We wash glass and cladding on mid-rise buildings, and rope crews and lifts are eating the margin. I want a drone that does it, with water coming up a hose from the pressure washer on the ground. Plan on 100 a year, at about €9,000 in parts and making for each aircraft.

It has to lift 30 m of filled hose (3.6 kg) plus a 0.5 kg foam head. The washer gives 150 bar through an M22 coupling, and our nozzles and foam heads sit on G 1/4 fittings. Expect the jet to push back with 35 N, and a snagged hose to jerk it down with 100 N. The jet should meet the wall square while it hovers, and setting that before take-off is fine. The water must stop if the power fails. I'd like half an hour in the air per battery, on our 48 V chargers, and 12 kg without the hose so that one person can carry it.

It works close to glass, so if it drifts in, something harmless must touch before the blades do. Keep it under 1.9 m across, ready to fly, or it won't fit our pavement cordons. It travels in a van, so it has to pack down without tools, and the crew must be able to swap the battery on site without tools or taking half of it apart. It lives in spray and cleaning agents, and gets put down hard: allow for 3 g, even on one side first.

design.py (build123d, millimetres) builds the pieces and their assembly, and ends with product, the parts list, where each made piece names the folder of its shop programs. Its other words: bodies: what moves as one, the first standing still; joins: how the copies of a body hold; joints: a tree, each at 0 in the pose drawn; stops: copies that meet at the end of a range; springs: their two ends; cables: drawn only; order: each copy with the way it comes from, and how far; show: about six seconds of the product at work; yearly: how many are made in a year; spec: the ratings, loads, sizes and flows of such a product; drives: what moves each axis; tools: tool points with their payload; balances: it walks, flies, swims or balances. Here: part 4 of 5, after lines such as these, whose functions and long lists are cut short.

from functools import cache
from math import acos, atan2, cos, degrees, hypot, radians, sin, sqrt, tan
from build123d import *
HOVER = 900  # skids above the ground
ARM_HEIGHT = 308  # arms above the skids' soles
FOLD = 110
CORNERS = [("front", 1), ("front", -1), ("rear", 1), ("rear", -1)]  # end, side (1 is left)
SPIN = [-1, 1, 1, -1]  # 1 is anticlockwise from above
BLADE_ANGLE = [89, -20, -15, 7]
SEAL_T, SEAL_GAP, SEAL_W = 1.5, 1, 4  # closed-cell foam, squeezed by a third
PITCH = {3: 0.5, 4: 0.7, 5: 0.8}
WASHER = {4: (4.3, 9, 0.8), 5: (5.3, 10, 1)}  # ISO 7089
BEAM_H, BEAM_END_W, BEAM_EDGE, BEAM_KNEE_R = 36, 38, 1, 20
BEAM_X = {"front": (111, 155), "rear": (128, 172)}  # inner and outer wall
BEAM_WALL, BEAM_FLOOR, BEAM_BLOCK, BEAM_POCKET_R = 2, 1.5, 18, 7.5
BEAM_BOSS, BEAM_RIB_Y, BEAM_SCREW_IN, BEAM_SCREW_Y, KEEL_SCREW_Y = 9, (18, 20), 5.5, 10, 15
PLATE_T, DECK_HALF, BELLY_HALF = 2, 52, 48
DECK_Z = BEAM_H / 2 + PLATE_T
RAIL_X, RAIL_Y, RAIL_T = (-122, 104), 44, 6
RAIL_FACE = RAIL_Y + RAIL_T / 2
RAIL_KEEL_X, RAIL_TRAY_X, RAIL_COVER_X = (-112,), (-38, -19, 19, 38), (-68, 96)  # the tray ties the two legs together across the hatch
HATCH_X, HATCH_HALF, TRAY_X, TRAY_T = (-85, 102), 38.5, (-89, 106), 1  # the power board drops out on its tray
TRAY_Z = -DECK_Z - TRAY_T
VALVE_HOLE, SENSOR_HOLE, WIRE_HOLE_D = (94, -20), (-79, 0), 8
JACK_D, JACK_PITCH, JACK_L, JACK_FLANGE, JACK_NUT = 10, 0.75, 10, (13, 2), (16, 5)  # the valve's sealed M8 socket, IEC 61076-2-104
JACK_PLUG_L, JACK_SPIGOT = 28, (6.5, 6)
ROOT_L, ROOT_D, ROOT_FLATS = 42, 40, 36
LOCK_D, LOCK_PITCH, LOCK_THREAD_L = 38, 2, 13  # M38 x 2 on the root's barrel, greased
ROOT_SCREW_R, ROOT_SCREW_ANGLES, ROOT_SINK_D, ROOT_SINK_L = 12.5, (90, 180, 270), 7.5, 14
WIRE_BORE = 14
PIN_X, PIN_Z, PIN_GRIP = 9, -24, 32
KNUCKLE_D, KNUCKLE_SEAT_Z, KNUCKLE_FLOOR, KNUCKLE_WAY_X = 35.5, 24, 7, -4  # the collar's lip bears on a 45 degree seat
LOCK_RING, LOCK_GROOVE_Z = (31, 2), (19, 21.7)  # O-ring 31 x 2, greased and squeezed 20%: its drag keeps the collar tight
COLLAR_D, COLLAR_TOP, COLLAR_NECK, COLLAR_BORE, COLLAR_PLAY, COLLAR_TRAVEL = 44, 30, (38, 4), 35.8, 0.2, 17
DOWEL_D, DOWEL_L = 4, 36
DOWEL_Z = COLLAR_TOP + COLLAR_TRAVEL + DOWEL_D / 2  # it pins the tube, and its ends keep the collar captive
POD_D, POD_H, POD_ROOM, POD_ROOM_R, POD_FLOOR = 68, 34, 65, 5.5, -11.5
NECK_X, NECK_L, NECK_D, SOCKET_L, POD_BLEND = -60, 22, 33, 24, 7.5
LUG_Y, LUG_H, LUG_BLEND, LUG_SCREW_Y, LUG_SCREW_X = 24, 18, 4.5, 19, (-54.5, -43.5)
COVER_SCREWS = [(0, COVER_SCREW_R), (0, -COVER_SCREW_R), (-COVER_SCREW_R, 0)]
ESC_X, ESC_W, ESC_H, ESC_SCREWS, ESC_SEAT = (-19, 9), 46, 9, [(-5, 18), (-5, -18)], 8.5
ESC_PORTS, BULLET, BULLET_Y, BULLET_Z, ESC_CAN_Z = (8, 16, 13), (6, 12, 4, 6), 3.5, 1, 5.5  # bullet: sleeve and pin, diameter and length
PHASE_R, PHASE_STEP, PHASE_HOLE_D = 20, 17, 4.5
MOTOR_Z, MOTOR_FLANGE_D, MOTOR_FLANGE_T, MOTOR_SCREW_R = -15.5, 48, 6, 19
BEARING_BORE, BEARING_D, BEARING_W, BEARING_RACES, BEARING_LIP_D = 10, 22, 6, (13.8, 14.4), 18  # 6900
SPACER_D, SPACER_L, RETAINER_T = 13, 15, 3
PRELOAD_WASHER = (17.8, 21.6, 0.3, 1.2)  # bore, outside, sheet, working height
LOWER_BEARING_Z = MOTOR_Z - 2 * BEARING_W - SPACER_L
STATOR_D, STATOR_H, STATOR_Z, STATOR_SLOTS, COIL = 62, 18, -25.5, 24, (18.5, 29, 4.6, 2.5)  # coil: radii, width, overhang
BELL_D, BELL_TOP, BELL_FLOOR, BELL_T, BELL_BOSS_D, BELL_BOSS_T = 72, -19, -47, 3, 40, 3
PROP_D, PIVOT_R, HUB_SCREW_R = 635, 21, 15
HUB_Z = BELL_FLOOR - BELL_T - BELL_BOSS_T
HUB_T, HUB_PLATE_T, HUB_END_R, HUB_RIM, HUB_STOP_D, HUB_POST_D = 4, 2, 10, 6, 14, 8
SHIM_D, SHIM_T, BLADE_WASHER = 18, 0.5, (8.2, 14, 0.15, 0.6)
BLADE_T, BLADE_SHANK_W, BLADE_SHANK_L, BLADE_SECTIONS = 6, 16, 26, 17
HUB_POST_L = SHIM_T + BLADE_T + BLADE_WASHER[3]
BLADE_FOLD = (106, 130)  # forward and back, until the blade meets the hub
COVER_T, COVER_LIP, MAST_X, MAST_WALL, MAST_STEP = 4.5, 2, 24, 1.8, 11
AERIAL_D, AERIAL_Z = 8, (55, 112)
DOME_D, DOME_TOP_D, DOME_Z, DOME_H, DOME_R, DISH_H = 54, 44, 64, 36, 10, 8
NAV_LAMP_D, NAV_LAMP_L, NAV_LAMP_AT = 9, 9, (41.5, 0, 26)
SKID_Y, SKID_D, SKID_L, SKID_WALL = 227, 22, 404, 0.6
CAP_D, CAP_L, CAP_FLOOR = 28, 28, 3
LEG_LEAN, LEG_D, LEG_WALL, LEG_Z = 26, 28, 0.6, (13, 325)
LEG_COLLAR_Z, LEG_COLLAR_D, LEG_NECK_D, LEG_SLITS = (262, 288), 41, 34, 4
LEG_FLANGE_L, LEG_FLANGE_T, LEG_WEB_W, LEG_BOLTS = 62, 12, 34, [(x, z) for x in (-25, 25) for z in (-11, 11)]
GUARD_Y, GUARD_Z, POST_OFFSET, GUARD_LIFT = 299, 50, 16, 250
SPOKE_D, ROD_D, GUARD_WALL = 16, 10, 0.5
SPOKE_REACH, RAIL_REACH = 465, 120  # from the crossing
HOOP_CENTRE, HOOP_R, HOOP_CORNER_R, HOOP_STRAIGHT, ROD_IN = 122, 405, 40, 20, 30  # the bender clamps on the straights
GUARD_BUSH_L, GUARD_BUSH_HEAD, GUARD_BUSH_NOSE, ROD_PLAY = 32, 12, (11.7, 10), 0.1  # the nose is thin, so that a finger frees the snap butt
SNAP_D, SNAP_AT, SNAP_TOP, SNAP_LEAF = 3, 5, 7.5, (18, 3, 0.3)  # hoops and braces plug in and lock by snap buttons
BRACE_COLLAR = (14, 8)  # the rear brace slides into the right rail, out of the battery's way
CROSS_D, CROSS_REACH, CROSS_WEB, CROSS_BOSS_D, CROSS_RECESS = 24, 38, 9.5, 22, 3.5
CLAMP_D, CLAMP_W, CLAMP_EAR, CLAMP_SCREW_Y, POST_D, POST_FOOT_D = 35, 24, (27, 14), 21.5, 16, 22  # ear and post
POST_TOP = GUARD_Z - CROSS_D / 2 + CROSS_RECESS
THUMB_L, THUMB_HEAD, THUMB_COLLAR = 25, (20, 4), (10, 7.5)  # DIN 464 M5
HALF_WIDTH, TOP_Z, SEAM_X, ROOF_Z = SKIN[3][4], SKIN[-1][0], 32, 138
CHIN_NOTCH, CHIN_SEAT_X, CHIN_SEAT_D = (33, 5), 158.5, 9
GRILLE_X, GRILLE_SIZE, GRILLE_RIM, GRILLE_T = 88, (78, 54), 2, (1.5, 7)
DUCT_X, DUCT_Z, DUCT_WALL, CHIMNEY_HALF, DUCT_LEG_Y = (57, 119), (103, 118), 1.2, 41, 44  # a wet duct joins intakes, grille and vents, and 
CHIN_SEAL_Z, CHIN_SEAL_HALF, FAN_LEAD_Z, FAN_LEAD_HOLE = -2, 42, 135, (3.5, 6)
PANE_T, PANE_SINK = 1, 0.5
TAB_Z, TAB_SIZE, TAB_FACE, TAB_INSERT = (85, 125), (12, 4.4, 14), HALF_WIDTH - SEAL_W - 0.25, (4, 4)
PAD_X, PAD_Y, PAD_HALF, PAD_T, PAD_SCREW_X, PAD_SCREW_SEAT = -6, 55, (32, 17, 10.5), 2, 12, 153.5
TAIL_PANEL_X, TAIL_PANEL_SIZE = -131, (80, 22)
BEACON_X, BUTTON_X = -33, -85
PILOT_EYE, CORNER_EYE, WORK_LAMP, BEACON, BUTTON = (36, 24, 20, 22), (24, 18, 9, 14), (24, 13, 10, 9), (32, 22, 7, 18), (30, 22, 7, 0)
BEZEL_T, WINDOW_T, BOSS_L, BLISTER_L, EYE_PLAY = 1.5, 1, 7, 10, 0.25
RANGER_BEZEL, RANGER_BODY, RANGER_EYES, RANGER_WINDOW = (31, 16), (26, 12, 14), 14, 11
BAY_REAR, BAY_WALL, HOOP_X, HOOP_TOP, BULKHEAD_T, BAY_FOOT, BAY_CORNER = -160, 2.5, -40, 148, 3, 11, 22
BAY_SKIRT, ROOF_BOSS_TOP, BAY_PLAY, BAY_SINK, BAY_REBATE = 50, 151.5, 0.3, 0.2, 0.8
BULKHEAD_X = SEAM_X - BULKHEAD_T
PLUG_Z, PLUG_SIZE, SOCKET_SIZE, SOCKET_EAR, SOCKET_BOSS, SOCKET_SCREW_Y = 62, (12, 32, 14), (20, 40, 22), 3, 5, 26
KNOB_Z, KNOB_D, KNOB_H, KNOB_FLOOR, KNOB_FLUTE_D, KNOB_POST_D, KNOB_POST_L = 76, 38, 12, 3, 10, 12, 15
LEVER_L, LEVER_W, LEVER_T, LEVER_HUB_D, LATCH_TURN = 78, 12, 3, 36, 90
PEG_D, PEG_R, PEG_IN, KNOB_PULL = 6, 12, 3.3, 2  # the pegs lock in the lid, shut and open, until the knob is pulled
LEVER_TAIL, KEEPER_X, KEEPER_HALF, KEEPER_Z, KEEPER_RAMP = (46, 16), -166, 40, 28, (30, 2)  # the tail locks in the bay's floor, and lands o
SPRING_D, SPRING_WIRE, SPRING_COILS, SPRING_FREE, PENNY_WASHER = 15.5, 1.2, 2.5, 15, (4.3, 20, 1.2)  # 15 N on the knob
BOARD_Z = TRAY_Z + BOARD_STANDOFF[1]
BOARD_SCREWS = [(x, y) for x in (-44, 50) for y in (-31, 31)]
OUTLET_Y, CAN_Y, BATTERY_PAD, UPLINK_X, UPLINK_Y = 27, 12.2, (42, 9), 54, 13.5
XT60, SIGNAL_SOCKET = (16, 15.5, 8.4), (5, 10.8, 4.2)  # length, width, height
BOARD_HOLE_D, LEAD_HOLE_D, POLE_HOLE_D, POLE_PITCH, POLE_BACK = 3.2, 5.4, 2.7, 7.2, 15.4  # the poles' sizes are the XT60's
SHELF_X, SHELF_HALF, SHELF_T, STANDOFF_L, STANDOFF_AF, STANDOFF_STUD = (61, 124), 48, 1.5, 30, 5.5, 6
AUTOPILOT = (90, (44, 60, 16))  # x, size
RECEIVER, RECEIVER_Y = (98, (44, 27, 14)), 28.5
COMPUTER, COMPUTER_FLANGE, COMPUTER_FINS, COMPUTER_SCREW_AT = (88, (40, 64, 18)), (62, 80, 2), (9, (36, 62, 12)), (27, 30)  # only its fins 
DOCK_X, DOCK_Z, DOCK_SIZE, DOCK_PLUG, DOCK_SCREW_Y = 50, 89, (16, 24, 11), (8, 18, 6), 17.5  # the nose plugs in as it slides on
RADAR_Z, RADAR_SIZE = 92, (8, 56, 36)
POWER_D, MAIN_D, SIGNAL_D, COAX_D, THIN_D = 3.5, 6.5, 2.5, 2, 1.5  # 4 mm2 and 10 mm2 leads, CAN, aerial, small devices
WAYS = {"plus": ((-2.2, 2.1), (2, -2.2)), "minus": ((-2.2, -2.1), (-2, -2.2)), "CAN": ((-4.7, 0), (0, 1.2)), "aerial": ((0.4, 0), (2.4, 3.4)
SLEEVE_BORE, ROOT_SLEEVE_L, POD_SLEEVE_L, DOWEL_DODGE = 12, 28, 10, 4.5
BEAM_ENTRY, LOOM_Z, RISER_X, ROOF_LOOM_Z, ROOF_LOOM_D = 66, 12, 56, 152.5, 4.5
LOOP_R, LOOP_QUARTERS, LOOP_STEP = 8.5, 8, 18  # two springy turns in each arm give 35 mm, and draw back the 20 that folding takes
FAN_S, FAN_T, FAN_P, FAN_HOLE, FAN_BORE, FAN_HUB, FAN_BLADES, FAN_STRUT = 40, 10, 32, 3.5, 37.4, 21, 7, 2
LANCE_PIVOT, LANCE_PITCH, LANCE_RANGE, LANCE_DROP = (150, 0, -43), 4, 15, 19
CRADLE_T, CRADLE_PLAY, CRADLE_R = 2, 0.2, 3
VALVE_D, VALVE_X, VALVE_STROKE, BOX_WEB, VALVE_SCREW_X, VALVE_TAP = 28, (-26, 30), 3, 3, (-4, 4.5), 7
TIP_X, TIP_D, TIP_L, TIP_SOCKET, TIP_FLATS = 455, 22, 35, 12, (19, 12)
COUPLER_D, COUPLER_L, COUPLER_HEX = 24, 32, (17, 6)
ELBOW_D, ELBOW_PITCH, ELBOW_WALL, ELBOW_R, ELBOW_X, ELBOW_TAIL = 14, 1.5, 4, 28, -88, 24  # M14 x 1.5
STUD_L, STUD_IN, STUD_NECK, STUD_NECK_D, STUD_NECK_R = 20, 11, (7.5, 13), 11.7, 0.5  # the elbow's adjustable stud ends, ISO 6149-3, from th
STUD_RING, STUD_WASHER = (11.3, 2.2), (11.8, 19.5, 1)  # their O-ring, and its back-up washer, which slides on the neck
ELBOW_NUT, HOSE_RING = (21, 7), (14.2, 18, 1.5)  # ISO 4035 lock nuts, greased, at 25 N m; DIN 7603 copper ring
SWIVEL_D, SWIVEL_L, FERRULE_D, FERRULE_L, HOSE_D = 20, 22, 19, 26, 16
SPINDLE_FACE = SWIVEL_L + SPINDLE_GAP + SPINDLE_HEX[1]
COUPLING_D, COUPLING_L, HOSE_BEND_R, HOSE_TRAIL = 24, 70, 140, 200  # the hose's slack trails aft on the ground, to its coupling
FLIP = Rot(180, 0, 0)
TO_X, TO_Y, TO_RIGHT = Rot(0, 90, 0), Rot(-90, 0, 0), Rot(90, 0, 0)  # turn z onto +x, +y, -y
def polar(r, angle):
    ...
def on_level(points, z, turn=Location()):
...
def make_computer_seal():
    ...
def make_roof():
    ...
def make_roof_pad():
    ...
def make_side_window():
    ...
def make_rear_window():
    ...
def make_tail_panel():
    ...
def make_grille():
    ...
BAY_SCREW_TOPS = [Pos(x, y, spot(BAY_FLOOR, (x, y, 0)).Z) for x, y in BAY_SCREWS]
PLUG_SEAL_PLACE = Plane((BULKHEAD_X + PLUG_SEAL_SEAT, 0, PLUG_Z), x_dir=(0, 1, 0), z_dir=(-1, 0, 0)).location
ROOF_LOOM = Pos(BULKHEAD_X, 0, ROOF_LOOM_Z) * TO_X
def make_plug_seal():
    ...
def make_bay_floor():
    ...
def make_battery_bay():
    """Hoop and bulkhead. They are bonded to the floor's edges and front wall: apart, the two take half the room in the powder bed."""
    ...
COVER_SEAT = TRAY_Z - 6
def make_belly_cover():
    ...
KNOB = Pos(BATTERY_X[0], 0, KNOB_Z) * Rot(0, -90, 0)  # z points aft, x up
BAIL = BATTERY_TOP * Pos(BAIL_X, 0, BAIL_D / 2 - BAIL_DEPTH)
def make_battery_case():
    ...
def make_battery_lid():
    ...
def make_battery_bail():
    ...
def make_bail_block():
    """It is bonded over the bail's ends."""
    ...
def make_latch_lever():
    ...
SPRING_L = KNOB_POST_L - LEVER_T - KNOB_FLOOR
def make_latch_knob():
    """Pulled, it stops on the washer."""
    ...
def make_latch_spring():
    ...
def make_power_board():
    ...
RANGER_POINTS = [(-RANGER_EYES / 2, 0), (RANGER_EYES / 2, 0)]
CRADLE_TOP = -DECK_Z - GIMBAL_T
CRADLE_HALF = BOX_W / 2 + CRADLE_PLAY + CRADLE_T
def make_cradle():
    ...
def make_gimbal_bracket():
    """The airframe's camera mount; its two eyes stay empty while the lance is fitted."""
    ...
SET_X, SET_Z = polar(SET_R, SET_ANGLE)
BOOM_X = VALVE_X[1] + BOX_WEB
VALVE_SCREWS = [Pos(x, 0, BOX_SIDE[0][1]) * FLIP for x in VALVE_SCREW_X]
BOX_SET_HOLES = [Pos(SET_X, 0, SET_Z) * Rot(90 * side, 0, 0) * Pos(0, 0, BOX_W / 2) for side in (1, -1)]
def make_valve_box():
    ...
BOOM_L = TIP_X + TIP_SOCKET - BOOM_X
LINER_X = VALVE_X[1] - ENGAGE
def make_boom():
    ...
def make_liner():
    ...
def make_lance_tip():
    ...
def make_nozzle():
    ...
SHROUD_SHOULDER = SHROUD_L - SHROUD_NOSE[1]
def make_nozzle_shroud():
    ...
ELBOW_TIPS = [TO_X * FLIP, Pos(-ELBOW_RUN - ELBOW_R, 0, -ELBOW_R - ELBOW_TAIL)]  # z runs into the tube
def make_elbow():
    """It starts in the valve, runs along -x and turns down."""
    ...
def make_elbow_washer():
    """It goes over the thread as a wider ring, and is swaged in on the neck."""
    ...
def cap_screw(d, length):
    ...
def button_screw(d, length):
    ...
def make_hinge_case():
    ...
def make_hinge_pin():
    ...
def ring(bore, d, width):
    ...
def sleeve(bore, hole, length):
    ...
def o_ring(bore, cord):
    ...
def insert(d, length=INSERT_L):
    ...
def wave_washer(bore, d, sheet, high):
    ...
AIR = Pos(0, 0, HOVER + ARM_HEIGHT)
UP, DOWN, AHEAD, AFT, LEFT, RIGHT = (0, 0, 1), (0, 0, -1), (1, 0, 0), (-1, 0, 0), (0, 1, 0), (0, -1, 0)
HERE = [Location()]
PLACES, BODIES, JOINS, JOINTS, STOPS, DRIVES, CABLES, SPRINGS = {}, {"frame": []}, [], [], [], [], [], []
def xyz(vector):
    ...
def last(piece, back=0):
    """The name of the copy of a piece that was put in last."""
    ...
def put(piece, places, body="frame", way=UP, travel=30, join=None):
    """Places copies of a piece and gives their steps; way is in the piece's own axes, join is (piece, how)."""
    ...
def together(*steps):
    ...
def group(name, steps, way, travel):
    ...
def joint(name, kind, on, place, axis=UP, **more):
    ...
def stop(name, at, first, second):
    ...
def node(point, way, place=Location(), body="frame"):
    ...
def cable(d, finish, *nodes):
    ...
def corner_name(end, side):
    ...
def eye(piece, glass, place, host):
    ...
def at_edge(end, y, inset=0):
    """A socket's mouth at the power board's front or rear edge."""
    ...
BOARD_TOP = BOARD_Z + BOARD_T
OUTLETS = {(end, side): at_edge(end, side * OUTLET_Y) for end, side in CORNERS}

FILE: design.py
CAN_PORTS = {(end, side): at_edge(end, side * CAN_Y, 1) for end, side in CORNERS}
VALVE_PORT, SENSOR_PORT = at_edge("front", 0, 1), at_edge("rear", 0, 1)
UPLINKS = [Pos(UPLINK_X, y, BOARD_TOP + SIGNAL_SOCKET[0]) * Rot(0, -90, 0) * Pos(0, 0, -SIGNAL_SOCKET[2] / 2) for y in (UPLINK_Y, 0, -UPLINK_Y)]
SHELF_Z = DECK_Z + STANDOFF_L + SHELF_T  # its upper face
JACK = Pos(*VALVE_HOLE, -DECK_Z)


def tray_steps():
    steps = put("Board tray", [Pos(0, 0, TRAY_Z)]) + put("Board standoff", on_level(BOARD_SCREWS, TRAY_Z), way=DOWN, join=("Board tray", "press"))
    steps += put("Valve socket", [JACK]) + put("Socket nut", [JACK * Pos(0, 0, -TRAY_T) * FLIP])
    steps += put("Ground sensor", [Pos(0, 0, TRAY_Z)], way=DOWN, join=("Board tray", "glue"))
    board = put("Power board", [Pos(0, 0, BOARD_Z)])
    for place in OUTLETS.values():
        board += put("Power socket", [place], join=("Power board", "solder"))
    for place in (*CAN_PORTS.values(), VALVE_PORT, SENSOR_PORT):
        board += put("Signal socket", [place], join=("Power board", "solder"))
    board += put("Signal socket", UPLINKS, way=AHEAD, join=("Power board", "solder"))
    steps += group("power board", board, UP, 30) + put("Board screw", on_level(BOARD_SCREWS, BOARD_TOP))
    steps += put("Power plug", OUTLETS.values(), way=AHEAD, travel=XT60[0] / 2 + 2)
    return steps + put("Signal plug", [*CAN_PORTS.values(), VALVE_PORT, SENSOR_PORT, *UPLINKS], way=AHEAD, travel=SIGNAL_SOCKET[0])


def chassis_steps():
    steps = put("Belly plate", [Pos(0, 0, -DECK_Z)])
    steps += put("Front beam", HERE, travel=60) + put("Rear beam", HERE, travel=60)
    steps += put("Keel screw", on_level(KEEL_SCREWS, -DECK_Z, FLIP))
    steps += put("Gimbal bracket", [Pos(0, 0, CRADLE_TOP)], way=DOWN) + put("Cradle", HERE, way=DOWN, travel=70)
    steps += put("Cradle screw", on_level(CRADLE_SCREWS, CRADLE_TOP - CRADLE_T, FLIP), travel=80)
    steps += put("Side rail", [Pos(0, y + RAIL_T / 2, 0) * Rot(90, 0, 0) for y in (RAIL_Y, -RAIL_Y)], way=LEFT, travel=60)
    steps += put("Rail screw", on_level(rail_points(RAIL_KEEL_X), -DECK_Z, FLIP)) + put("Rail pin", on_level(RAIL_PINS, -DECK_Z, FLIP), join=("Belly plate", "press"))
    steps += group("board tray", tray_steps(), DOWN, 50) + put("Tray screw", on_level(rail_points(RAIL_TRAY_X), TRAY_Z, FLIP))
    # Each arm's leads are now laid in its beam, and pushed out through the bore with their small plugs first
    steps += put("Deck", [Pos(0, 0, BEAM_H / 2)]) + put("Deck screw", on_level(DECK_SCREWS, DECK_Z)) + put("Rail pin", on_level(RAIL_PINS, DECK_Z), join=("Deck", "press"))
    bay = put("Bay floor", HERE) + put("Battery bay", HERE, join=("Bay floor", "glue"))
    bay += put("Tab insert", [p * Pos(0, 0, TAB_FACE - HALF_WIDTH) for p in NOSE_SCREWS], join=("Battery bay", "press"))
    bay += put("Plug seal", [PLUG_SEAL_PLACE], travel=200, join=("Battery bay", "glue")) + put("Loom sleeve", [ROOF_LOOM], join=("Battery bay", "press"))
    steps += group("bay", bay, UP, 30) + put("Bay screw", [p * Pos(0, 0, -BAY_SINK) for p in BAY_SCREW_TOPS], travel=50)
    steps += put("Bay foot screw", on_level(BAY_FOOT_SCREWS, DECK_Z + BAY_WALL))
    steps += put("Battery socket", HERE, way=AHEAD) + put("Nose socket", HERE, way=AHEAD) + put("Socket screw", SOCKET_SCREWS + DOCK_SCREWS)
    steps += put("Belly cover", HERE, way=DOWN, travel=70) + put("Belly screw", on_level(rail_points(RAIL_COVER_X), COVER_SEAT, FLIP))
    return steps


def avionics_steps():
    steps = put("Flight controller", [Pos(AUTOPILOT[0], 0, DECK_Z)], join=("Deck", "glue"))
    steps += put("Shelf standoff", on_level(SHELF_POSTS, DECK_Z)) + put("Shelf", [Pos(0, 0, SHELF_Z - SHELF_T)]) + put("Shelf screw", on_level(SHELF_POSTS, SHELF_Z))
    steps += put("Radio", [Pos(RECEIVER[0], -RECEIVER_Y, SHELF_Z)], join=("Shelf", "glue"))
    return steps + put("Positioning receiver", [Pos(RECEIVER[0], RECEIVER_Y, SHELF_Z)], join=("Shelf", "glue"))


FAN = GRILLE * Pos(0, 0, -GRILLE_T[1]) * FLIP
BEACON_PLACE, BUTTON_PLACE = Pos(BEACON_X, 0, TOP_Z), Pos(BUTTON_X, 0, TOP_Z)


def nose_steps():
    """All that the nose carries is wired to the computer on the bench."""
    nose = put("Nose", HERE) + put("Wall radar", [RADAR * Pos(-RADAR_SIZE[0] / 2, 0, -RADAR_SIZE[2] / 2)], way=AFT, join=("Nose", "glue"))
    nose[-1] = {"put": nose[-1]["put"], "path": [[-25, 0, 0], [0, 0, -140]]}
    nose += eye("Pilot camera", "Pilot window", PILOT, "Nose")
    nose += put("Range finder", [RANGER], join=("Nose", "glue"))
    nose += put("Range window", [RANGER * p for p in on_level(RANGER_POINTS, BEZEL_T - WINDOW_T)], join=("Range finder", "glue"))
    for corner, lamp in zip(CORNER_EYES, WORK_LAMPS):
        nose += eye("Corner camera", "Corner window", corner, "Nose") + eye("Work lamp", "Lamp window", lamp, "Nose")
    nose += put("Side window", SIDE_WINDOWS, join=("Nose", "glue"))
    fan = put("Grille", [GRILLE]) + together(put("Fan frame", [FAN]), put("Fan rotor", [FAN], "fan"))
    fan += put("Fan screw", [FAN * p for p in on_level(FAN_SCREWS, FAN_T)])
    JOINS.append([last("Grille"), last("Nose"), "glue"])
    joint("fan", "hinge", "frame", FAN)
    DRIVES.append({"joint": "fan", "by": [last("Fan frame"), last("Fan rotor")], "rated": 0.0005, "peak": 0.001, "speed": 36000})
    nose += put("Fan sleeve", [FAN_LEAD], travel=12, join=("Nose", "press")) + group("fan", fan, UP, 40)
    nose += put("Computer seal", [DUCT_UNDERSIDE * FLIP], travel=130, join=("Nose", "glue")) + put("Vision computer", [COMPUTER_PLACE], way=DOWN, travel=140)
    nose += put("Computer screw", [COMPUTER_PLACE * p for p in on_level(COMPUTER_SCREWS, -COMPUTER_FLANGE[2], FLIP)], travel=130)
    nose += put("Nose seal", [Plane.YZ.offset(NOSE_X - SEAL_T).location], way=DOWN, join=("Nose", "glue"))
    nose += put("Deck seal", [Pos(NOSE_X + DECK_SEAL_L / 2, side * (DECK_HALF - SEAL_W / 2), NOSE_FOOT) * FLIP for side in (1, -1)], travel=50, join=("Nose", "glue"))
    nose += put("Chin seal", [Plane((BEAM_X["front"][1] + SEAL_GAP, 0, CHIN_SEAL_Z), x_dir=LEFT, z_dir=AFT).location], join=("Nose", "glue"))
    steps = group("nose", nose, AHEAD, 150)
    return steps + put("Nose screw", NOSE_SCREWS) + put("Chin screw", [p * Pos(0, 0, CHIN_SEAT_X - BEAM_X["front"][1]) for p in CHIN_SCREWS])


def roof_steps():
    """Its leads go through the bulkhead and are plugged in before the nose goes on."""
    roof = put("Roof", HERE) + eye("Beacon", "Beacon lens", BEACON_PLACE, "Roof") + put("Power button", [BUTTON_PLACE], join=("Roof", "glue"))
    for place in TAIL_EYES:
        roof += eye("Corner camera", "Corner window", place, "Roof")
    roof += put("Tail panel", [Pos(TAIL_PANEL_X, 0, TOP_Z - PANE_SINK) * Rot(0, 0, 90)], join=("Roof", "glue")) + put("Rear window", REAR_WINDOWS, join=("Roof", "glue"))
    steps = group("roof", roof, UP, 50) + put("Roof screw", on_level(ROOF_SCREWS, PAD_SCREW_SEAT))
    return steps + put("Roof pad", PADS, join=("Roof", "glue"))

def gear_steps(side, name):
    leg, skid = side * LEG, side * LEG * Pos(-SKID_L / 2, 0, 0) * TO_X
    collar = leg * Pos(0, 0, LEG_COLLAR_Z[0]) * Rot(0, 0, -90)
    mount = put("Leg mount", [side]) + put("Key insert", [side * LEG_KEY], join=("Leg mount", "press"))
    steps = group(f"{name} mount", mount, heading(side, LEFT), 60)
    bolts = [side * Pos(x, RAIL_FACE + LEG_FLANGE_T, z) * TO_Y for x, z in LEG_BOLTS]
    steps += put("Leg washer", bolts, travel=80) + put("Leg bolt", [p * Pos(0, 0, WASHER[4][2]) for p in bolts], travel=80)
    JOINS.extend([last("Leg bolt", back), f"Side rail-{SIDES.index(side) + 1}", "glue"] for back in range(len(bolts)))
    gear = put("Skid tee", [leg]) + put("Skid", [skid], travel=SKID_L, join=("Skid tee", "glue"))
    gear += put("Skid cap", [leg * turn * Pos(SKID_L / 2 + CAP_FLOOR, 0, 0) * TO_X for turn in SIDES], travel=40, join=("Skid", "press"))
    gear += put("Leg", [leg * Pos(0, 0, LEG_Z[0])], travel=50, join=("Skid tee", "glue"))
    steps += put("Leg collar", [collar], way=DOWN, join=("Leg mount", "clamp")) + group(name, gear, heading(leg, DOWN), 90)
    JOINS.append([last("Leg mount"), last("Leg"), "clamp"])
    return steps + put("Key screw", [side * LEG_KEY]) + put("Leg collar screw", [collar * LEG_COLLAR_SCREW])


def motor_steps(pod, turned, arm, rotor):
    steps = put("Motor base", [pod], arm) + put("Preload washer", [pod * Pos(0, 0, SEAT_FLOOR)], arm, travel=40)
    for z in (LOWER_BEARING_Z, MOTOR_Z - BEARING_W):
        steps += together(put("Bearing outer ring", [pod * Pos(0, 0, z)], arm, travel=40), put("Bearing inner ring", [turned * Pos(0, 0, z)], rotor))
        if z == LOWER_BEARING_Z:
            steps += put("Bearing spacer", [turned * Pos(0, 0, z + BEARING_W)], rotor)
    JOINS.append([last("Bearing outer ring"), last("Motor base"), "glue"])
    steps += put("Stator", [pod], arm, DOWN, join=("Motor base", "glue"))
    bell = put("Motor bell", [turned], rotor) + put("Motor shaft", [turned], rotor, DOWN, 50, ("Motor bell", "glue"))
    bell += put("Bell spacer", [turned * Pos(0, 0, BELL_FLOOR)], rotor, travel=40)
    bell += put("Magnet ring", [turned], rotor, travel=40, join=("Motor bell", "glue"))
    steps += group(rotor, bell, DOWN, 50) + put("Shaft retainer", [turned * Pos(0, 0, MOTOR_Z)], rotor)
    return steps + put("Retainer screw", [turned * Pos(0, 0, MOTOR_Z + RETAINER_T)], rotor, join=("Motor shaft", "glue"))


def cover_steps(end, pod, arm):
    if end == "front":
        cover = "Aerial cover"
        steps = put(cover, [pod], arm) + put("Radio aerial", [pod * Pos(MAST_X, 0, AERIAL_Z[0])], arm, DOWN, 120, (cover, "glue"))
    else:
        cover, top = "Dome mast", pod * Pos(MAST_X, 0, DOME_Z)
        steps = put(cover, [pod], arm) + put("Positioning aerial", [top], arm, join=(cover, "glue")) + put("Dome", [top], arm, travel=40, join=(cover, "glue"))
    return steps + put("Navigation lamp", [pod * NAV_LAMP * Pos(0, 0, 1 - NAV_LAMP_L)], arm, join=(cover, "glue"))


def arm_steps(end, side, spin, angle):
    name, pod, hinge, post = corner_name(end, side), pod_place(end, side), hinge_place(end, side), post_place(end, side)
    arm, lock, rotor, arm_tube = f"{name} arm", f"{name} lock", f"{name} rotor", f"{end.capitalize()} arm"
    turned = Pos(pod.position) * Rot(0, 0, angle)
    pin = hinge * Pos(PIN_X, 0, PIN_Z) * Rot(-90 if heading(hinge, LEFT).Z > 0 else 90, 0, 0)
    steps = put("Arm root", [hinge]) + put("Root screw", [hinge * p for p in root_screw_places(-ROOT_SINK_L)], travel=60)
    steps += put("Root sleeve", [hinge * Pos(0, 0, -ROOT_L - BEAM_BLOCK)], travel=80, join=("Arm root", "press"))
    head = put("Motor pod", [pod], arm) + put("Pod sleeve", [pod * Pos(NECK_X + SOCKET_L, 0, 0) * TO_X], arm, DOWN, 40, ("Motor pod", "press"))
    head += group(f"{name} motor", motor_steps(pod, turned, arm, rotor), DOWN, 30)
    head += put("Motor screw", [pod * p for p in on_level(MOTOR_SCREWS, POD_FLOOR)], arm, travel=50, join=("Motor base", "glue"))
    head += put("Phase sleeve", [pod * p for p in on_level(PHASE_HOLES, MOTOR_Z - MOTOR_FLANGE_T)], arm, travel=50, join=("Motor pod", "press"))
    head += put("Motor controller", [pod], arm, travel=40) + put("Controller screw", [pod * p for p in on_level(ESC_SCREWS, POD_FLOOR + ESC_SEAT)], arm, travel=40)
    limb = put("Knuckle", [hinge], arm) + put("Knuckle sleeve", [hinge * Pos(KNUCKLE_WAY_X, 0, 0)], arm, DOWN, 40, ("Knuckle", "press"))
    limb += put("Lock ring", [hinge * Pos(0, 0, sum(LOCK_GROOVE_Z) / 2)], arm, travel=60)
    limb += put("Lock collar", [hinge], lock, travel=90) + put(arm_tube, [pod * arm_place(end)], arm, travel=70, join=("Knuckle", "glue"))
    limb += put("Arm dowel", [hinge * Pos(0, -DOWEL_L / 2, DOWEL_Z) * TO_Y], arm, travel=40, join=("Knuckle", "press"))
    clamp = put("Guard clamp", [post], arm, join=(arm_tube, "clamp")) + put("Post insert", [post * Pos(0, 0, POST_TOP)], arm, join=("Guard clamp", "press"))
    clamp += put("Key insert", [post * CLAMP_KEY], arm, join=("Guard clamp", "press"))
    limb += group(f"{name} clamp", clamp, heading(pod, AHEAD), 130) + put("Key screw", [post * CLAMP_KEY], arm)
    limb += put("Clamp screw", [post * Pos(0, CLAMP_SCREW_Y, CLAMP_EAR[1] / 2)], arm) + put("Clamp nut", [post * Pos(0, CLAMP_SCREW_Y, -CLAMP_EAR[1] / 2) * FLIP], arm)
    limb += group(f"{name} pod", head, heading(pod, AHEAD), 40) + put("Pod key screw", [pod * POD_KEY], arm)
    limb += put("Pod screw", [pod * p for p in on_level(LUG_SCREWS, LUG_H / 2)], arm)
    JOINS.append([last("Motor pod"), last(arm_tube), "clamp"])
    steps += group(arm, limb, heading(hinge), 50)
    for place in (pin * turn * Pos(0, 0, PIN_GRIP / 2) for turn in (Location(), FLIP)):
        steps += together(put("Hinge case", [place], join=("Arm root", "press")), put("Hinge pin", [place], arm, join=("Knuckle", "press")))
    steps += put("Pod plug", [pod * p for p in BULLETS], arm, travel=BULLET[3] + 1) + put("Signal plug", [pod * ESC_CAN_PORT], arm, AHEAD, SIGNAL_SOCKET[0])
    steps += group(f"{name} cover", cover_steps(end, pod, arm), UP, 40)
    steps += put("Cover screw", [pod * p for p in on_level(COVER_SCREWS, POD_H / 2 + COVER_T)], arm)
    unlocked = 360 * COLLAR_TRAVEL / LOCK_PITCH
    across = spin * (degrees(atan2(heading(pod, AHEAD).Y, heading(pod, AHEAD).X)) + 90 - angle) % 360
    before = next((j for j in JOINTS if j["name"] == corner_name("front", side) + " arm"), None)
    first = {**({**before["after"], before["name"]: FOLD} if before else {"guard": GUARD_LIFT}), lock: unlocked, rotor: round(across), f"{name} blade 1": -90, f"{name} blade 2": 90}
    joint(arm, "hinge", "frame", hinge * Pos(PIN_X, 0, PIN_Z), LEFT, range=[0, FOLD], holds_by=[last("Hinge case"), last("Hinge pin")], after=first)
    # The collar's thread is on the root; once it is off, it folds with the arm, caught behind the dowel. As a joint it belongs to the frame
    joint(lock, "screw", "frame", hinge, pitch=LOCK_PITCH, range=[0, unlocked], comes_out=True, holds_by=[last("Lock ring"), last("Lock collar")])
    joint(rotor, "hinge", arm, pod, (0, 0, spin))
    for at in (0, FOLD):
        stop(arm, at, last("Knuckle"), last("Arm root"))
    stop(lock, 0, last("Lock collar"), last("Knuckle"))
    stop(lock, unlocked, last("Lock collar"), last("Arm dowel"))
    DRIVES.append({"joint": rotor, "by": [last("Stator"), last("Magnet ring")], "rated": 2.4, "peak": 4.4, "speed": 29000, "brake": False})
    return steps + propeller_steps(name, turned, spin)


def propeller_steps(name, turned, spin):
    rotor, hub = f"{name} rotor", turned * Pos(0, 0, HUB_Z) * FLIP
    piece = "Anticlockwise blade" if spin > 0 else "Clockwise blade"
    posts = put("Propeller hub", [hub], rotor) + put("Blade post", [hub * p for p in on_level(PIVOTS, 0)], rotor, DOWN, join=("Propeller hub", "glue"))
    steps = group(f"{name} hub", posts, DOWN, 30) + put("Hub screw", [hub * p for p in on_level(HUB_SCREWS, HUB_T)], rotor, join=("Motor bell", "glue"))
    for k, turn in enumerate(SIDES):
        body, pivot = f"{name} blade {k + 1}", turned * turn * Pos(PIVOT_R, 0, HUB_Z - HUB_T - SHIM_T)
        steps += put("Blade shim", [pivot], rotor, DOWN) + put(piece, [pivot * Pos(0, 0, -BLADE_T / 2)], body, DOWN)
        steps += put("Blade washer", [pivot * Pos(0, 0, -BLADE_T - BLADE_WASHER[3])], rotor, DOWN)
        joint(body, "hinge", rotor, pivot, range=sorted([spin * BLADE_FOLD[0], -spin * BLADE_FOLD[1]]), holds_by=[last("Blade washer"), last(piece)])
        for at in JOINTS[-1]["range"]:
            stop(body, at, last(piece), last("Propeller hub"))
    steps += put("Hub plate", [hub * Pos(0, 0, HUB_T + HUB_POST_L)], rotor)
    steps += put("Blade screw", [hub * p for p in on_level(PIVOTS, HUB_T + HUB_POST_L + HUB_PLATE_T)], rotor)
    JOINS.extend([last("Blade screw", back), last("Blade post", back), "glue"] for back in (0, 1))
    return steps


def along(at, way, distance):
    """A place on a level line through at: z along the line, x level and toward the body. The snap buttons face that way, where no water stands on them."""
    inward = Vector(-at.position.X * abs(way.Y), -at.position.Y * abs(way.X), 0)
    return Plane(at.position + way * distance, x_dir=inward, z_dir=way).location


def guard_tube(name, piece, place, mouths, way, travel):
    """A tube with a bush at each of its mouths, which takes a hoop or a brace."""
    steps = put(piece, [place], "guard", join=("Guard cross", "glue")) + put("Guard bush", mouths, "guard", join=(piece, "glue"))
    return group(name, steps, way, travel)


def snap_steps(button, rod, mouths):
    return put(button, [mouth * Pos(0, 0, -SNAP_AT) for mouth in mouths], "guard", DOWN, ROD_IN + SNAP_LEAF[0], (rod, "snap"))


def guard_corner_steps(end, side, mouths):
    """One corner of the guard frame; mouths collects the bushes that the braces go into."""
    name, ahead, at = corner_name(end, side), 1 if end == "front" else -1, crossing(end, side)
    fore, out = Vector(ahead, 0, 0), Vector(0, side, 0)
    stub, spoke, tip, rail = along(at, -fore, STUB_REACH), along(at, fore, SPOKE_REACH), along(at, out, SPOKE_REACH), along(at, -out, RAIL_REACH)
    steps = put("Guard cross", [at if ahead * side < 0 else at * FLIP], "guard")
    steps += guard_tube(f"{name} stub", "Guard stub", along(at, -fore, CROSS_WEB), [stub], -fore, 40)
    mouths[side, "along", end] = stub, last("Guard bush")
    steps += guard_tube(f"{name} spoke", "Guard spoke", along(at, fore, CROSS_WEB), [spoke], fore, 40)
    hoop = put("Guard hoop", [at * Rot(0, 0, {(1, 1): 0, (-1, 1): 90, (-1, -1): 180, (1, -1): 270}[ahead, side])], "guard")
    steps += group(f"{name} hoop", hoop + snap_steps("Hoop button", "Guard hoop", [spoke, tip]), fore, 50)
    steps += guard_tube(f"{name} rail", "Guard rail", along(at, out, GUARD_BUSH_HEAD - RAIL_REACH), [tip, rail], -out, SPOKE_REACH + 60)
    mouths[end, "across", side] = rail, last("Guard bush")
    JOINS.extend([last("Hoop button", back), last("Guard bush", back + 1), "snap"] for back in (0, 1))
    return steps


def brace_steps(name, mouths, way):
    """A brace, with a snap button for each of the mouths; it goes into the first."""
    return group(name, put("Guard brace", [mouths[0] * Pos(0, 0, -ROD_IN)], "guard") + snap_steps("Brace button", "Guard brace", mouths), way, 50)


def rear_brace_steps(mouth):
    """It has one button, and a collar that stops its slide both ways."""
    button, travel = [mouth * Pos(0, 0, -SNAP_AT)], ROD_IN + SNAP_LEAF[0]
    steps = put("Guard brace", [mouth * Pos(0, 0, -ROD_IN)], "rear brace")
    steps += together(put("Slide button spring", button, "rear brace", DOWN, travel, ("Guard brace", "clamp")), put("Slide button", button, "brace button"))
    steps += put("Brace collar", [mouth], "rear brace", travel=GUARD_BRACE_L, join=("Guard brace", "glue"))
    return group("rear brace", steps, RIGHT, 50)


BRACE_TRAVEL = GUARD_BRACE_L - 2 * ROD_IN - BRACE_COLLAR[1]
SNAP_BEND = round(degrees((SNAP_TOP - ROD_D / 2) / SNAP_LEAF[0]) + 1)


def guard_steps():
    mouths, halves = {}, []

    def locked_brace(name, ends, way):
        steps = brace_steps(name, [mouths[end][0] for end in ends], way)
        JOINS.extend([last("Brace button", 1 - k), mouths[end][1], "snap"] for k, end in enumerate(ends))
        return steps

    for side in (1, -1):
        rear, front = guard_corner_steps("rear", side, mouths), guard_corner_steps("front", side, mouths)
        brace = locked_brace(corner_name("side", side) + " brace", [(side, "along", end) for end in ("rear", "front")], AHEAD)
        halves.append(rear + brace + group(corner_name("front", side) + " guard", front, AHEAD, 50))
    (home, left_bush), (_, right_bush) = mouths["rear", "across", 1], mouths["rear", "across", -1]
    steps = halves[0] + locked_brace("front brace", [("front", "across", side) for side in (1, -1)], RIGHT) + rear_brace_steps(home)
    steps = group("guard frame", steps + group("right guards", halves[1], RIGHT, 50), UP, GUARD_LIFT)
    joint("brace button", "hinge", "rear brace", home * Pos(0, 0, SNAP_LEAF[0] - SNAP_AT), LEFT, range=[0, SNAP_BEND], holds_by=[last("Slide button"), last("Slide button spring")])
    screws = {}
    for end, side in CORNERS:
        name, place = corner_name(end, side), post_place(end, side) * Pos(0, 0, GUARD_Z + CROSS_D / 2 - CROSS_RECESS)
        steps += put("Thumb screw", [place], f"{name} thumb screw", travel=40)
        screws[f"{name} thumb screw"] = 360 * round((THUMB_L - CROSS_D + 2 * CROSS_RECESS + 1) / PITCH[5])
        joint(f"{name} thumb screw", "screw", f"{name} arm", place, pitch=PITCH[5], range=[0, screws[f"{name} thumb screw"]], comes_out=True)
    # Four thumb screws hold the frame to all four arms, and once they are out it is lifted by hand; as a joint it belongs to one arm
    # For transport it unplugs into four corners and four braces, and a bent hoop is sprung out of its two bushes and changed
    joint("guard", "slide", "front left arm", post_place("front", 1), range=[0, GUARD_LIFT], comes_out=True, after=screws, holds_by="hand")
    stop("guard", 0, "Guard cross-2", "Guard clamp-1")
    joint("rear brace", "slide", "guard", home, range=[0, BRACE_TRAVEL], holds_by=[last("Slide button"), left_bush], after={"brace button": SNAP_BEND})
    for at, bush in ((0, left_bush), (BRACE_TRAVEL, right_bush)):
        stop("rear brace", at, last("Brace collar"), bush)
    return steps


NOZZLE_X = TIP_X + TIP_L + COUPLER_L + COUPLER_HEX[1]
ELBOW = LANCE * Pos(VALVE_X[0] + STUD_IN, 0, -LANCE_DROP)
SWIVEL = LANCE * Pos(ELBOW_X, 0, STUD_IN - LANCE_DROP - ELBOW_R - ELBOW_TAIL) * FLIP
HOSE_END = SWIVEL * Pos(0, 0, SPINDLE_FACE + HOSE_RING[2])
HOSE_PLUMB = Pos(spot(HOSE_END, (0, 0, FERRULE_L)).X + 5, 0, COUPLING_D / 2 - HOVER - ARM_HEIGHT)
HOSE_FOOT = HOSE_PLUMB * Pos(-HOSE_TRAIL - COUPLING_L, 0, 0) * TO_X


def lance_steps():
    on_cheek = [Rot(-90 * side, 0, 0) * Pos(0, 0, CRADLE_HALF) for side in (1, -1)]
    lance = put("Valve box", [LANCE], "lance") + put("Pitch insert", [LANCE * p for p in BOX_SET_HOLES], "lance", join=("Valve box", "press"))
    lance += together(put("Valve body", [on_lance(0)], "lance", DOWN, 70), put("Valve plunger", [on_lance(0)], "valve"))
    lance += put("Valve screw", [LANCE * p for p in VALVE_SCREWS], "lance", join=("Valve body", "glue"))
    lance += put("Liner", [on_lance(LINER_X)], "lance", travel=50, join=("Valve body", "glue"))
    lance += put("Boom", [on_lance(BOOM_X)], "lance", travel=BOOM_L + 30, join=("Valve box", "glue"))
    lance += put("Lance tip", [on_lance(TIP_X)], "lance", travel=40, join=("Boom", "glue"))
    JOINS.append([last("Lance tip"), last("Liner"), "glue"])
    lance += put("Coupler socket", [on_lance(TIP_X + TIP_L)], "lance", join=("Lance tip", "glue"))
    head = put("Coupler plug", [on_lance(TIP_X + TIP_L)], "lance") + put("Nozzle", [on_lance(NOZZLE_X)], "lance", join=("Coupler plug", "glue"))
    head += put("Nozzle shroud", [on_lance(NOZZLE_X)], "lance", travel=50, join=("Nozzle", "glue"))
    head += put("Shroud nose", [on_lance(NOZZLE_X + SHROUD_SHOULDER)], "lance", join=("Nozzle shroud", "press"))
    lance += group("nozzle", head, heading(LANCE, AHEAD), 30)
    faces = [ELBOW * tip * Pos(0, 0, STUD_IN) for tip in ELBOW_TIPS]
    elbow = put("Elbow", [ELBOW], "lance")  # its threads and O-rings get PTFE grease, and no sealant
    elbow += put("Elbow nut", [p * Pos(0, 0, STUD_WASHER[2]) for p in faces], "lance", DOWN)  # they lock the elbow in the valve, and the swivel on the elbow
    elbow += put("Elbow washer", faces, "lance", DOWN) + put("Elbow ring", [p * Pos(0, 0, -STUD_RING[1] / 2) for p in faces], "lance", DOWN)
    lance += group("elbow", elbow, heading(LANCE, AFT), 30)
    lance += together(put("Swivel body", [SWIVEL], "lance"), put("Swivel spindle", [SWIVEL], "swivel"))
    steps = group("lance", lance, DOWN, 80)
    steps += put("Pivot bolt", [Pos(*LANCE_PIVOT) * on_cheek[0]], travel=70) + put("Pivot nut", [Pos(*LANCE_PIVOT) * on_cheek[1]])
    clamps = [LANCE * Pos(SET_X, 0, SET_Z) * p for p in on_cheek]
    steps += put("Pitch washer", clamps, "lance") + put("Pitch screw", [p * Pos(0, 0, WASHER[5][2]) for p in clamps], "lance")
    steps += put("Valve plug", [JACK * Pos(0, 0, -JACK_L)], way=DOWN) + put("Hose ring", [HOSE_END * Pos(0, 0, -HOSE_RING[2])], "swivel")
    steps += put("Hose end", [HOSE_END], "swivel") + put("Hose coupling", [HOSE_FOOT], way=DOWN)
    ends = [-LANCE_RANGE - LANCE_PITCH, LANCE_RANGE - LANCE_PITCH]
    joint("lance", "hinge", "frame", LANCE, RIGHT, range=ends, holds_by=[last("Pitch washer"), last("Cradle")])
    for at in ends:
        stop("lance", at, last("Pitch screw"), last("Cradle"))
    joint("valve", "slide", "lance", on_lance(0), range=[0, VALVE_STROKE])
    for at in (0, VALVE_STROKE):
        stop("valve", at, last("Valve plunger"), last("Valve body"))
    DRIVES.append({"joint": "valve", "by": [last("Valve body"), last("Valve plunger")], "rated": 3, "peak": 10, "speed": 60})  # the coil's pull at the open gap, and drawn in
    joint("swivel", "hinge", "lance", SWIVEL)
    return steps


def battery_steps():
    pack = put("Battery case", HERE, "battery") + put("Cell pack", HERE, "battery", AFT, 200, ("Battery case", "glue"))
    pack += put("Battery lid", HERE, "battery", AFT, join=("Battery case", "glue")) + put("Knob insert", [KNOB * Pos(0, 0, KNOB_POST_L)], "battery", join=("Battery lid", "press"))
    pack += put("Battery bail", [BAIL], "bail") + put("Bail block", [BAIL], "battery", join=("Battery case", "glue"))
    latch = put("Latch lever", [KNOB], "latch")
    latch[0]["turn"] = {"at": xyz(spot(AIR * KNOB)), "axis": xyz(heading(KNOB)), "angle": LATCH_TURN}
    seat, washer = KNOB * Pos(0, 0, KNOB_POST_L - SPRING_L), KNOB * Pos(0, 0, KNOB_POST_L)
    latch += put("Latch knob", [KNOB * Pos(0, 0, LEVER_T)], "knob") + put("Latch spring", [seat], "battery") + put("Knob washer", [washer], "battery")
    latch += put("Knob screw", [washer * Pos(0, 0, PENNY_WASHER[2])], "battery")
    SPRINGS.append({"copy": last("Latch spring"), "from": ["knob", xyz(spot(AIR * seat))], "to": ["battery", xyz(spot(AIR * washer))]})
    pull = SEAM_X + PLUG_SIZE[0] - KEEPER_X + 5
    freed = {"brace button": SNAP_BEND, "rear brace": BRACE_TRAVEL, "knob": KNOB_PULL, "latch": LATCH_TURN}
    joint("battery", "slide", "frame", Pos(0, 0, KNOB_Z), AFT, range=[0, pull], comes_out=True, after=freed)
    joint("latch", "hinge", "battery", KNOB, range=[0, LATCH_TURN], holds_by=[last("Latch knob"), last("Battery lid")], after={"knob": KNOB_PULL})
    joint("knob", "slide", "latch", KNOB, range=[0, KNOB_PULL])
    joint("bail", "hinge", "battery", BAIL, AHEAD, slack=True, after={**freed, "battery": pull})
    stop("battery", 0, last("Battery case"), last("Battery bay"))
    for at in (0, LATCH_TURN):
        stop("latch", at, last("Latch knob"), last("Battery lid"))
    for at, piece in ((0, "Latch lever"), (KNOB_PULL, "Knob washer")):
        stop("knob", at, last("Latch knob"), last(piece))
    return group("battery", pack, AFT, pull) + latch


ORDER = chassis_steps() + avionics_steps() + roof_steps() + nose_steps() + gear_steps(SIDES[0], "left gear") + gear_steps(SIDES[1], "right gear")
for (corner_end, corner_side), corner_spin, corner_angle in zip(CORNERS, SPIN, BLADE_ANGLE):
    ORDER += arm_steps(corner_end, corner_side, corner_spin, corner_angle)
ORDER += lance_steps() + battery_steps() + guard_steps()
ORDER[0] = {"put": ORDER[0]["put"]}

RED, BLACK_LEAD, GREY_LEAD = "#c0281e rubber", "black rubber", "#6a6d72 plastic"
RADIO_REAR, RADIO_FRONT, RADIO_Z = RECEIVER[0] - RECEIVER[1][0] / 2, RECEIVER[0] + RECEIVER[1][0] / 2, SHELF_Z + RECEIVER[1][2] / 2
PILOT_REAR, PILOT_FRONT, PILOT_Z = AUTOPILOT[0] - AUTOPILOT[1][0] / 2, AUTOPILOT[0] + AUTOPILOT[1][0] / 2, DECK_Z + AUTOPILOT[1][2] / 2
COMPUTER_FRONT, DOCK_BOTTOM, DOCK_TOP = COMPUTER[0] + COMPUTER[1][0] / 2, DOCK_Z - DOCK_SIZE[2] / 2, DOCK_Z + DOCK_SIZE[2] / 2


def plug_tail(place, size, y=0):
    return node((0.75 * size[0], y, size[2] / 2), AHEAD, place)


def arm_cables(end, side):
    arm, pod, hinge, ahead = corner_name(end, side) + " arm", pod_place(end, side), hinge_place(end, side), 1 if end == "front" else -1

    def through(way):
        (x, y), (u, v) = WAYS[way]
        turns = [(degrees(atan2(y, x)) + 90 * k, DOWEL_Z + LOOP_STEP * (k + 2)) for k in range(LOOP_QUARTERS + 1)]
        loop = [node((*polar(LOOP_R, a), z), (*polar(radians(90) * LOOP_R, a + 90), LOOP_STEP), hinge, arm) for a, z in turns]
        return [node((x, y, -ROOT_L - BEAM_ENTRY), UP, hinge), node((x, y, -ROOT_L + 4), UP, hinge), node((x, y, KNUCKLE_FLOOR / 2), UP, hinge, arm),
                node((x - DOWEL_DODGE, y, DOWEL_Z), UP, hinge, arm), *loop, node((NECK_X + SOCKET_L - 2, u, v), AHEAD, pod, arm)]

    for way, finish, pole, bullet in zip(("plus", "minus"), (RED, BLACK_LEAD), (1, -1), BULLETS):
        cable(POWER_D, finish, plug_tail(OUTLETS[end, side], XT60, pole * POLE_PITCH / 2), *through(way), node((0, 0, BULLET[1]), DOWN, pod * bullet, arm))
    cable(SIGNAL_D, GREY_LEAD, plug_tail(CAN_PORTS[end, side], SIGNAL_SOCKET), *through("CAN"), node((0.75 * SIGNAL_SOCKET[0], 0, SIGNAL_SOCKET[2] / 2), AFT, pod * ESC_CAN_PORT, arm))
    y = -ahead * RECEIVER_Y + 4 * side
    drop = (RISER_X - 8, y, DECK_Z + 12) if end == "front" else (RISER_X, y, SHELF_Z - 4)  # clear of the shelf's edge
    riser = [node((RADIO_REAR, y, RADIO_Z), AFT), node(drop, DOWN), node((RISER_X + (8 if end == "front" else -16), y, LOOM_Z), (ahead, 0, 0))]
    run = node((ahead * (BEAM_X[end][0] - 18), side * BEAM_RIB_Y[1], LOOM_Z - 4), (ahead, side, -0.2))
    tip = AERIAL_Z[0] if end == "front" else DOME_Z
    cable(COAX_D, BLACK_LEAD, *riser, run, *through("aerial"), node((ESC_X[1], ESC_PORTS[1] / 2 + 3, ESC_CAN_Z), AHEAD, pod, arm), node((MAST_X, 0, POD_H / 2), UP, pod, arm), node((MAST_X, 0, tip), UP, pod, arm))
    for x, y in PHASE_HOLES:
        cable(POWER_D, BLACK_LEAD, node((ESC_X[1], y, POD_FLOOR + x - ESC_X[1]), AHEAD, pod, arm), node((x, y, POD_FLOOR), DOWN, pod, arm), node((x, y, STATOR_Z + COIL[3]), DOWN, pod, arm))
    cable(THIN_D, GREY_LEAD, node((0, 0, 1 - NAV_LAMP_L), DOWN, pod * NAV_LAMP, arm), node((MAST_X - 6, -7, POD_H / 2 + 2), (-1, -0.3, -1), pod, arm), node((ESC_X[1] - 4, -12, POD_FLOOR + ESC_H), DOWN, pod, arm))

def body_cables():
    for y, finish in ((BATTERY_PAD[1], RED), (-BATTERY_PAD[1], BLACK_LEAD)):
        cable(MAIN_D, finish, node((BATTERY_PAD[0], y, PLUG_Z - SOCKET_SIZE[2] / 2), DOWN), node((BATTERY_PAD[0], y, BOARD_TOP), DOWN))
    for place, y in zip(UPLINKS, (UPLINK_Y, 0)):
        cable(SIGNAL_D, GREY_LEAD, plug_tail(place, SIGNAL_SOCKET), node((UPLINK_X, y, PILOT_Z - 14), UP), node((PILOT_REAR, y, PILOT_Z), AHEAD))
    cable(SIGNAL_D, GREY_LEAD, plug_tail(UPLINKS[2], SIGNAL_SOCKET), node((UPLINK_X, -UPLINK_Y, PLUG_Z - 20), UP), node((UPLINK_X + 2, -9, DOCK_BOTTOM), UP))
    for y in (RECEIVER_Y - 4, RECEIVER_Y - 9, 4 - RECEIVER_Y, 9 - RECEIVER_Y):
        cable(SIGNAL_D, GREY_LEAD, node((PILOT_FRONT, y, PILOT_Z), AHEAD), node((PILOT_FRONT + 26, y, (PILOT_Z + RADIO_Z) / 2), UP), node((RADIO_FRONT, y, RADIO_Z), AFT))
    cable(THIN_D, GREY_LEAD, node((BATTERY_PAD[0] + 6, -18, PLUG_Z - SOCKET_SIZE[2] / 2), DOWN), node((PILOT_REAR, -18, PILOT_Z + 3), AHEAD))  # the pack's data
    cable(THIN_D, GREY_LEAD, node((RADIO_REAR, -18.5, RADIO_Z), AFT), node((SEAM_X + SOCKET_SIZE[0], -18.5, RADIO_Z), AFT))  # the pilot's stop
    cable(THIN_D, GREY_LEAD, node((RADIO_REAR, -18.5, RADIO_Z + 4), AFT), node((DOCK_X + 12, -5, DOCK_BOTTOM), UP))  # video
    cable(THIN_D, GREY_LEAD, node((PILOT_REAR, 6, PILOT_Z + 3), AFT), node((DOCK_X + 8, 6, PILOT_Z + 15), UP), node((DOCK_X + 8, 6, DOCK_BOTTOM), UP))
    over_duct = [(PILOT, PILOT_EYE[2], -12), (RANGER, RANGER_BODY[2], 12), *[(p, CORNER_EYE[2], y) for p, y in zip(CORNER_EYES, (26, -26))]]
    for place, length, y in over_duct:
        cable(THIN_D, GREY_LEAD, node((0, 0, -length), DOWN, place), node((DUCT_X[1] + 12, y, DUCT_Z[0] + 4), DOWN), node((COMPUTER_FRONT, y, DOCK_Z), AFT))
    for place, length, y in [*[(p, WORK_LAMP[2], y) for p, y in zip(WORK_LAMPS, (19, -19))], (RADAR * Pos(0, 6, 0) * TO_X, RADAR_SIZE[0], 6)]:
        cable(THIN_D, GREY_LEAD, node((0, 0, -length), DOWN, place), node((COMPUTER_FRONT, y, DOCK_Z), AFT))
    cable(THIN_D, GREY_LEAD, node((FAN_S / 2 - 1, 0, FAN_T), UP, FAN), node((0, 0, 0), UP, FAN_LEAD), node((0, 0, FAN_LEAD_HOLE[1]), UP, FAN_LEAD),
          node((DUCT_X[1] + 14, 0, DUCT_Z[0] + 8), DOWN), node((COMPUTER_FRONT, 0, DOCK_Z), AFT))
    roof = [(BEACON_PLACE, BEACON[2], 6, (1, -1)), (BUTTON_PLACE, BUTTON[2], -16, (-1, -1)), *[(p, CORNER_EYE[2], side * 26, (side, 1)) for p, side in zip(TAIL_EYES, (1, -1))]]
    for place, length, y, (u, v) in roof:
        start = spot(place, (0, 0, -length - THIN_D / 2))
        way = [node(start, (1, (y - start.Y) / 30, 0)), node((start.X + 26, y, ROOF_LOOM_Z - 0.5), AHEAD), node((0, y, ROOF_LOOM_Z), AHEAD)]
        way += [node((x, u, ROOF_LOOM_Z + v), AHEAD) for x in (BULKHEAD_X, SEAM_X)]
        end = (BATTERY_PAD[0] - 1, y / 2, PLUG_Z + SOCKET_SIZE[2] / 2) if place is BUTTON_PLACE else (DOCK_X + 2, y / 3, DOCK_TOP)
        cable(THIN_D, GREY_LEAD, *way, node((end[0] - 2, end[1], ROOF_Z - 8), DOWN), node(end, DOWN))
    cable(THIN_D, GREY_LEAD, plug_tail(SENSOR_PORT, SIGNAL_SOCKET), node((*SENSOR_HOLE, BOARD_Z - 2), DOWN), node((*SENSOR_HOLE, TRAY_Z), DOWN))
    cable(SIGNAL_D, BLACK_LEAD, plug_tail(VALVE_PORT, SIGNAL_SOCKET), node((VALVE_HOLE[0], VALVE_HOLE[1] / 2, BOARD_TOP + 2), RIGHT), node((0, 0, JACK_FLANGE[1]), DOWN, JACK))
    cable(SIGNAL_D, BLACK_LEAD, node((0, 0, -JACK_L - JACK_PLUG_L), DOWN, JACK), node((18, 2, -JACK_L - JACK_PLUG_L - 45), (1, 0.3, 0), JACK),  # drip loop
          node((VALVE_X[0] + 7, 0, -LANCE_DROP - VALVE_D / 2), UP, LANCE, "lance"))
    cable(HOSE_D, "#e2574c rubber", node((0, 0, FERRULE_L), UP, HOSE_END, "swivel"), node((0, 0, HOSE_BEND_R), DOWN, HOSE_PLUMB),
          node((-HOSE_BEND_R, 0, 0), AFT, HOSE_PLUMB), node((0, 0, COUPLING_L), DOWN, HOSE_FOOT))


for corner in CORNERS:
    arm_cables(*corner)
body_cables()


def placed(piece, shape):
    return [place * shape for place in PLACES[piece]]


if __name__ == "__main__":
    assembly = Compound(children=[
        *placed("Belly plate", make_belly_plate()),  # Belly plate
        *placed("Board tray", make_board_tray()),  # Board tray
        *placed("Deck", make_deck()),  # Deck
        *placed("Front beam", make_front_beam()),  # Front beam
        *placed("Rear beam", make_rear_beam()),  # Rear beam
        *placed("Side rail", make_side_rail()),  # Side rail
        *placed("Shelf", make_shelf()),  # Shelf
        *placed("Gimbal bracket", make_gimbal_bracket()),  # Gimbal bracket
        *placed("Cradle", make_cradle()),  # Cradle
        *placed("Bay floor", make_bay_floor()),  # Bay floor
        *placed("Battery bay", make_battery_bay()),  # Battery bay
        *placed("Belly cover", make_belly_cover()),  # Belly cover
        *placed("Nose", make_nose()),  # Nose
        *placed("Roof", make_roof()),  # Roof
        *placed("Grille", make_grille()),  # Grille
        *placed("Roof pad", make_roof_pad()),  # Roof pad
        *placed("Power board", make_power_board()),  # Power board
        *placed("Leg mount", make_leg_mount()),  # Leg mount
        *placed("Leg collar", make_leg_collar()),  # Leg collar
        *placed("Leg", make_leg()),  # Leg
        *placed("Skid", make_skid()),  # Skid
        *placed("Skid tee", make_skid_tee()),  # Skid tee
        *placed("Arm root", make_arm_root()),  # Arm root
        *placed("Knuckle", make_knuckle()),  # Knuckle
        *placed("Lock collar", make_lock_collar()),  # Lock collar
        *placed("Front arm", make_front_arm()),  # Front arm
        *placed("Rear arm", make_rear_arm()),  # Rear arm
        *placed("Motor pod", make_motor_pod()),  # Motor pod
        *placed("Motor base", make_motor_base()),  # Motor base
        *placed("Motor bell", make_motor_bell()),  # Motor bell
        *placed("Motor shaft", make_motor_shaft()),  # Motor shaft
        *placed("Bearing spacer", make_bearing_spacer()),  # Bearing spacer
        *placed("Bell spacer", make_bell_spacer()),  # Bell spacer
        *placed("Shaft retainer", make_shaft_retainer()),  # Shaft retainer
        *placed("Propeller hub", make_propeller_hub()),  # Propeller hub
        *placed("Hub plate", make_hub_plate()),  # Hub plate
        *placed("Blade post", make_blade_post()),  # Blade post
        *placed("Aerial cover", make_aerial_cover()),  # Aerial cover
        *placed("Dome mast", make_dome_mast()),  # Dome mast
        *placed("Dome", make_dome()),  # Dome
        *placed("Guard clamp", make_guard_clamp()),  # Guard clamp
        *placed("Guard cross", make_guard_cross()),  # Guard cross
        *placed("Guard rail", make_guard_rail()),  # Guard rail
        *placed("Guard spoke", make_guard_spoke()),  # Guard spoke
        *placed("Guard stub", make_guard_stub()),  # Guard stub
        *placed("Guard brace", make_guard_brace()),  # Guard brace
        *placed("Guard hoop", make_guard_hoop()),  # Guard hoop
        *placed("Guard bush", make_guard_bush()),  # Guard bush
        *placed("Brace collar", make_brace_collar()),  # Brace collar
        *placed("Valve box", make_valve_box()),  # Valve box
        *placed("Boom", make_boom()),  # Boom
        *placed("Liner", make_liner()),  # Liner
        *placed("Lance tip", make_lance_tip()),  # Lance tip
        *placed("Nozzle", make_nozzle()),  # Nozzle
        *placed("Nozzle shroud", make_nozzle_shroud()),  # Nozzle shroud
        *placed("Elbow", make_elbow()),  # Elbow
        *placed("Elbow washer", make_elbow_washer()),  # Elbow washer
        *placed("Battery case", make_battery_case()),  # Battery case
        *placed("Battery lid", make_battery_lid()),  # Battery lid
        *placed("Latch lever", make_latch_lever()),  # Latch lever
        *placed("Latch knob", make_latch_knob()),  # Latch knob
        *placed("Latch spring", make_latch_spring()),  # Latch spring
        *placed("Battery bail", make_battery_bail()),  # Battery bail
        *placed("Bail block", make_bail_block()),  # Bail block
        *placed("Side window", make_side_window()),  # Side window
        *placed("Tail panel", make_tail_panel()),  # Tail panel
        *placed("Rear window", make_rear_window()),  # Rear window
        *placed("Nose seal", make_nose_seal()),  # Nose seal
        *placed("Deck seal", make_deck_seal()),  # Deck seal
        *placed("Chin seal", make_chin_seal()),  # Chin seal
        *placed("Computer seal", make_computer_seal()),  # Computer seal
        *placed("Plug seal", make_plug_seal()),  # Plug seal
        *placed("Stator", make_stator()),  # Stator
        *placed("Magnet ring", make_magnet_ring()),  # Magnet ring
        *placed("Motor controller", make_controller()),  # Motor controller
        *placed("Anticlockwise blade", make_anticlockwise_blade()),  # Anticlockwise blade
        *placed("Clockwise blade", make_clockwise_blade()),  # Clockwise blade
        *placed("Blade shim", ring(HUB_POST_D + 0.1, SHIM_D, SHIM_T)),  # Blade shim
        *placed("Blade washer", wave_washer(*BLADE_WASHER)),  # Blade washer
        *placed("Preload washer", wave_washer(*PRELOAD_WASHER)),  # Preload washer
        *placed("Knob washer", ring(*PENNY_WASHER)),  # Knob washer
        *placed("Hinge pin", make_hinge_pin()),  # Hinge pin
        *placed("Hinge case", make_hinge_case()),  # Hinge case
        *placed("Knuckle sleeve", sleeve(SLEEVE_BORE, WIRE_BORE, KNUCKLE_FLOOR)),  # Knuckle sleeve
        *placed("Root sleeve", sleeve(SLEEVE_BORE, WIRE_BORE, ROOT_SLEEVE_L)),  # Root sleeve
        *placed("Pod sleeve", sleeve(SLEEVE_BORE, WIRE_BORE, POD_SLEEVE_L)),  # Pod sleeve
        *placed("Phase sleeve", sleeve(POWER_D, PHASE_HOLE_D, POD_FLOOR - MOTOR_Z + MOTOR_FLANGE_T)),  # Phase sleeve
        *placed("Lock ring", o_ring(*LOCK_RING)),  # Lock ring
        *placed("Leg washer", ring(*WASHER[4])),  # Leg washer
        *placed("Pitch washer", ring(*WASHER[5])),  # Pitch washer
        *placed("Tray screw", button_screw(3, 10)),  # Tray screw
        *placed("Controller screw", cap_screw(3, 12)),  # Controller screw
        *placed("Tab insert", insert(3, TAB_INSERT[1])),  # Tab insert
        *placed("Fan sleeve", sleeve(THIN_D, *FAN_LEAD_HOLE)),  # Fan sleeve
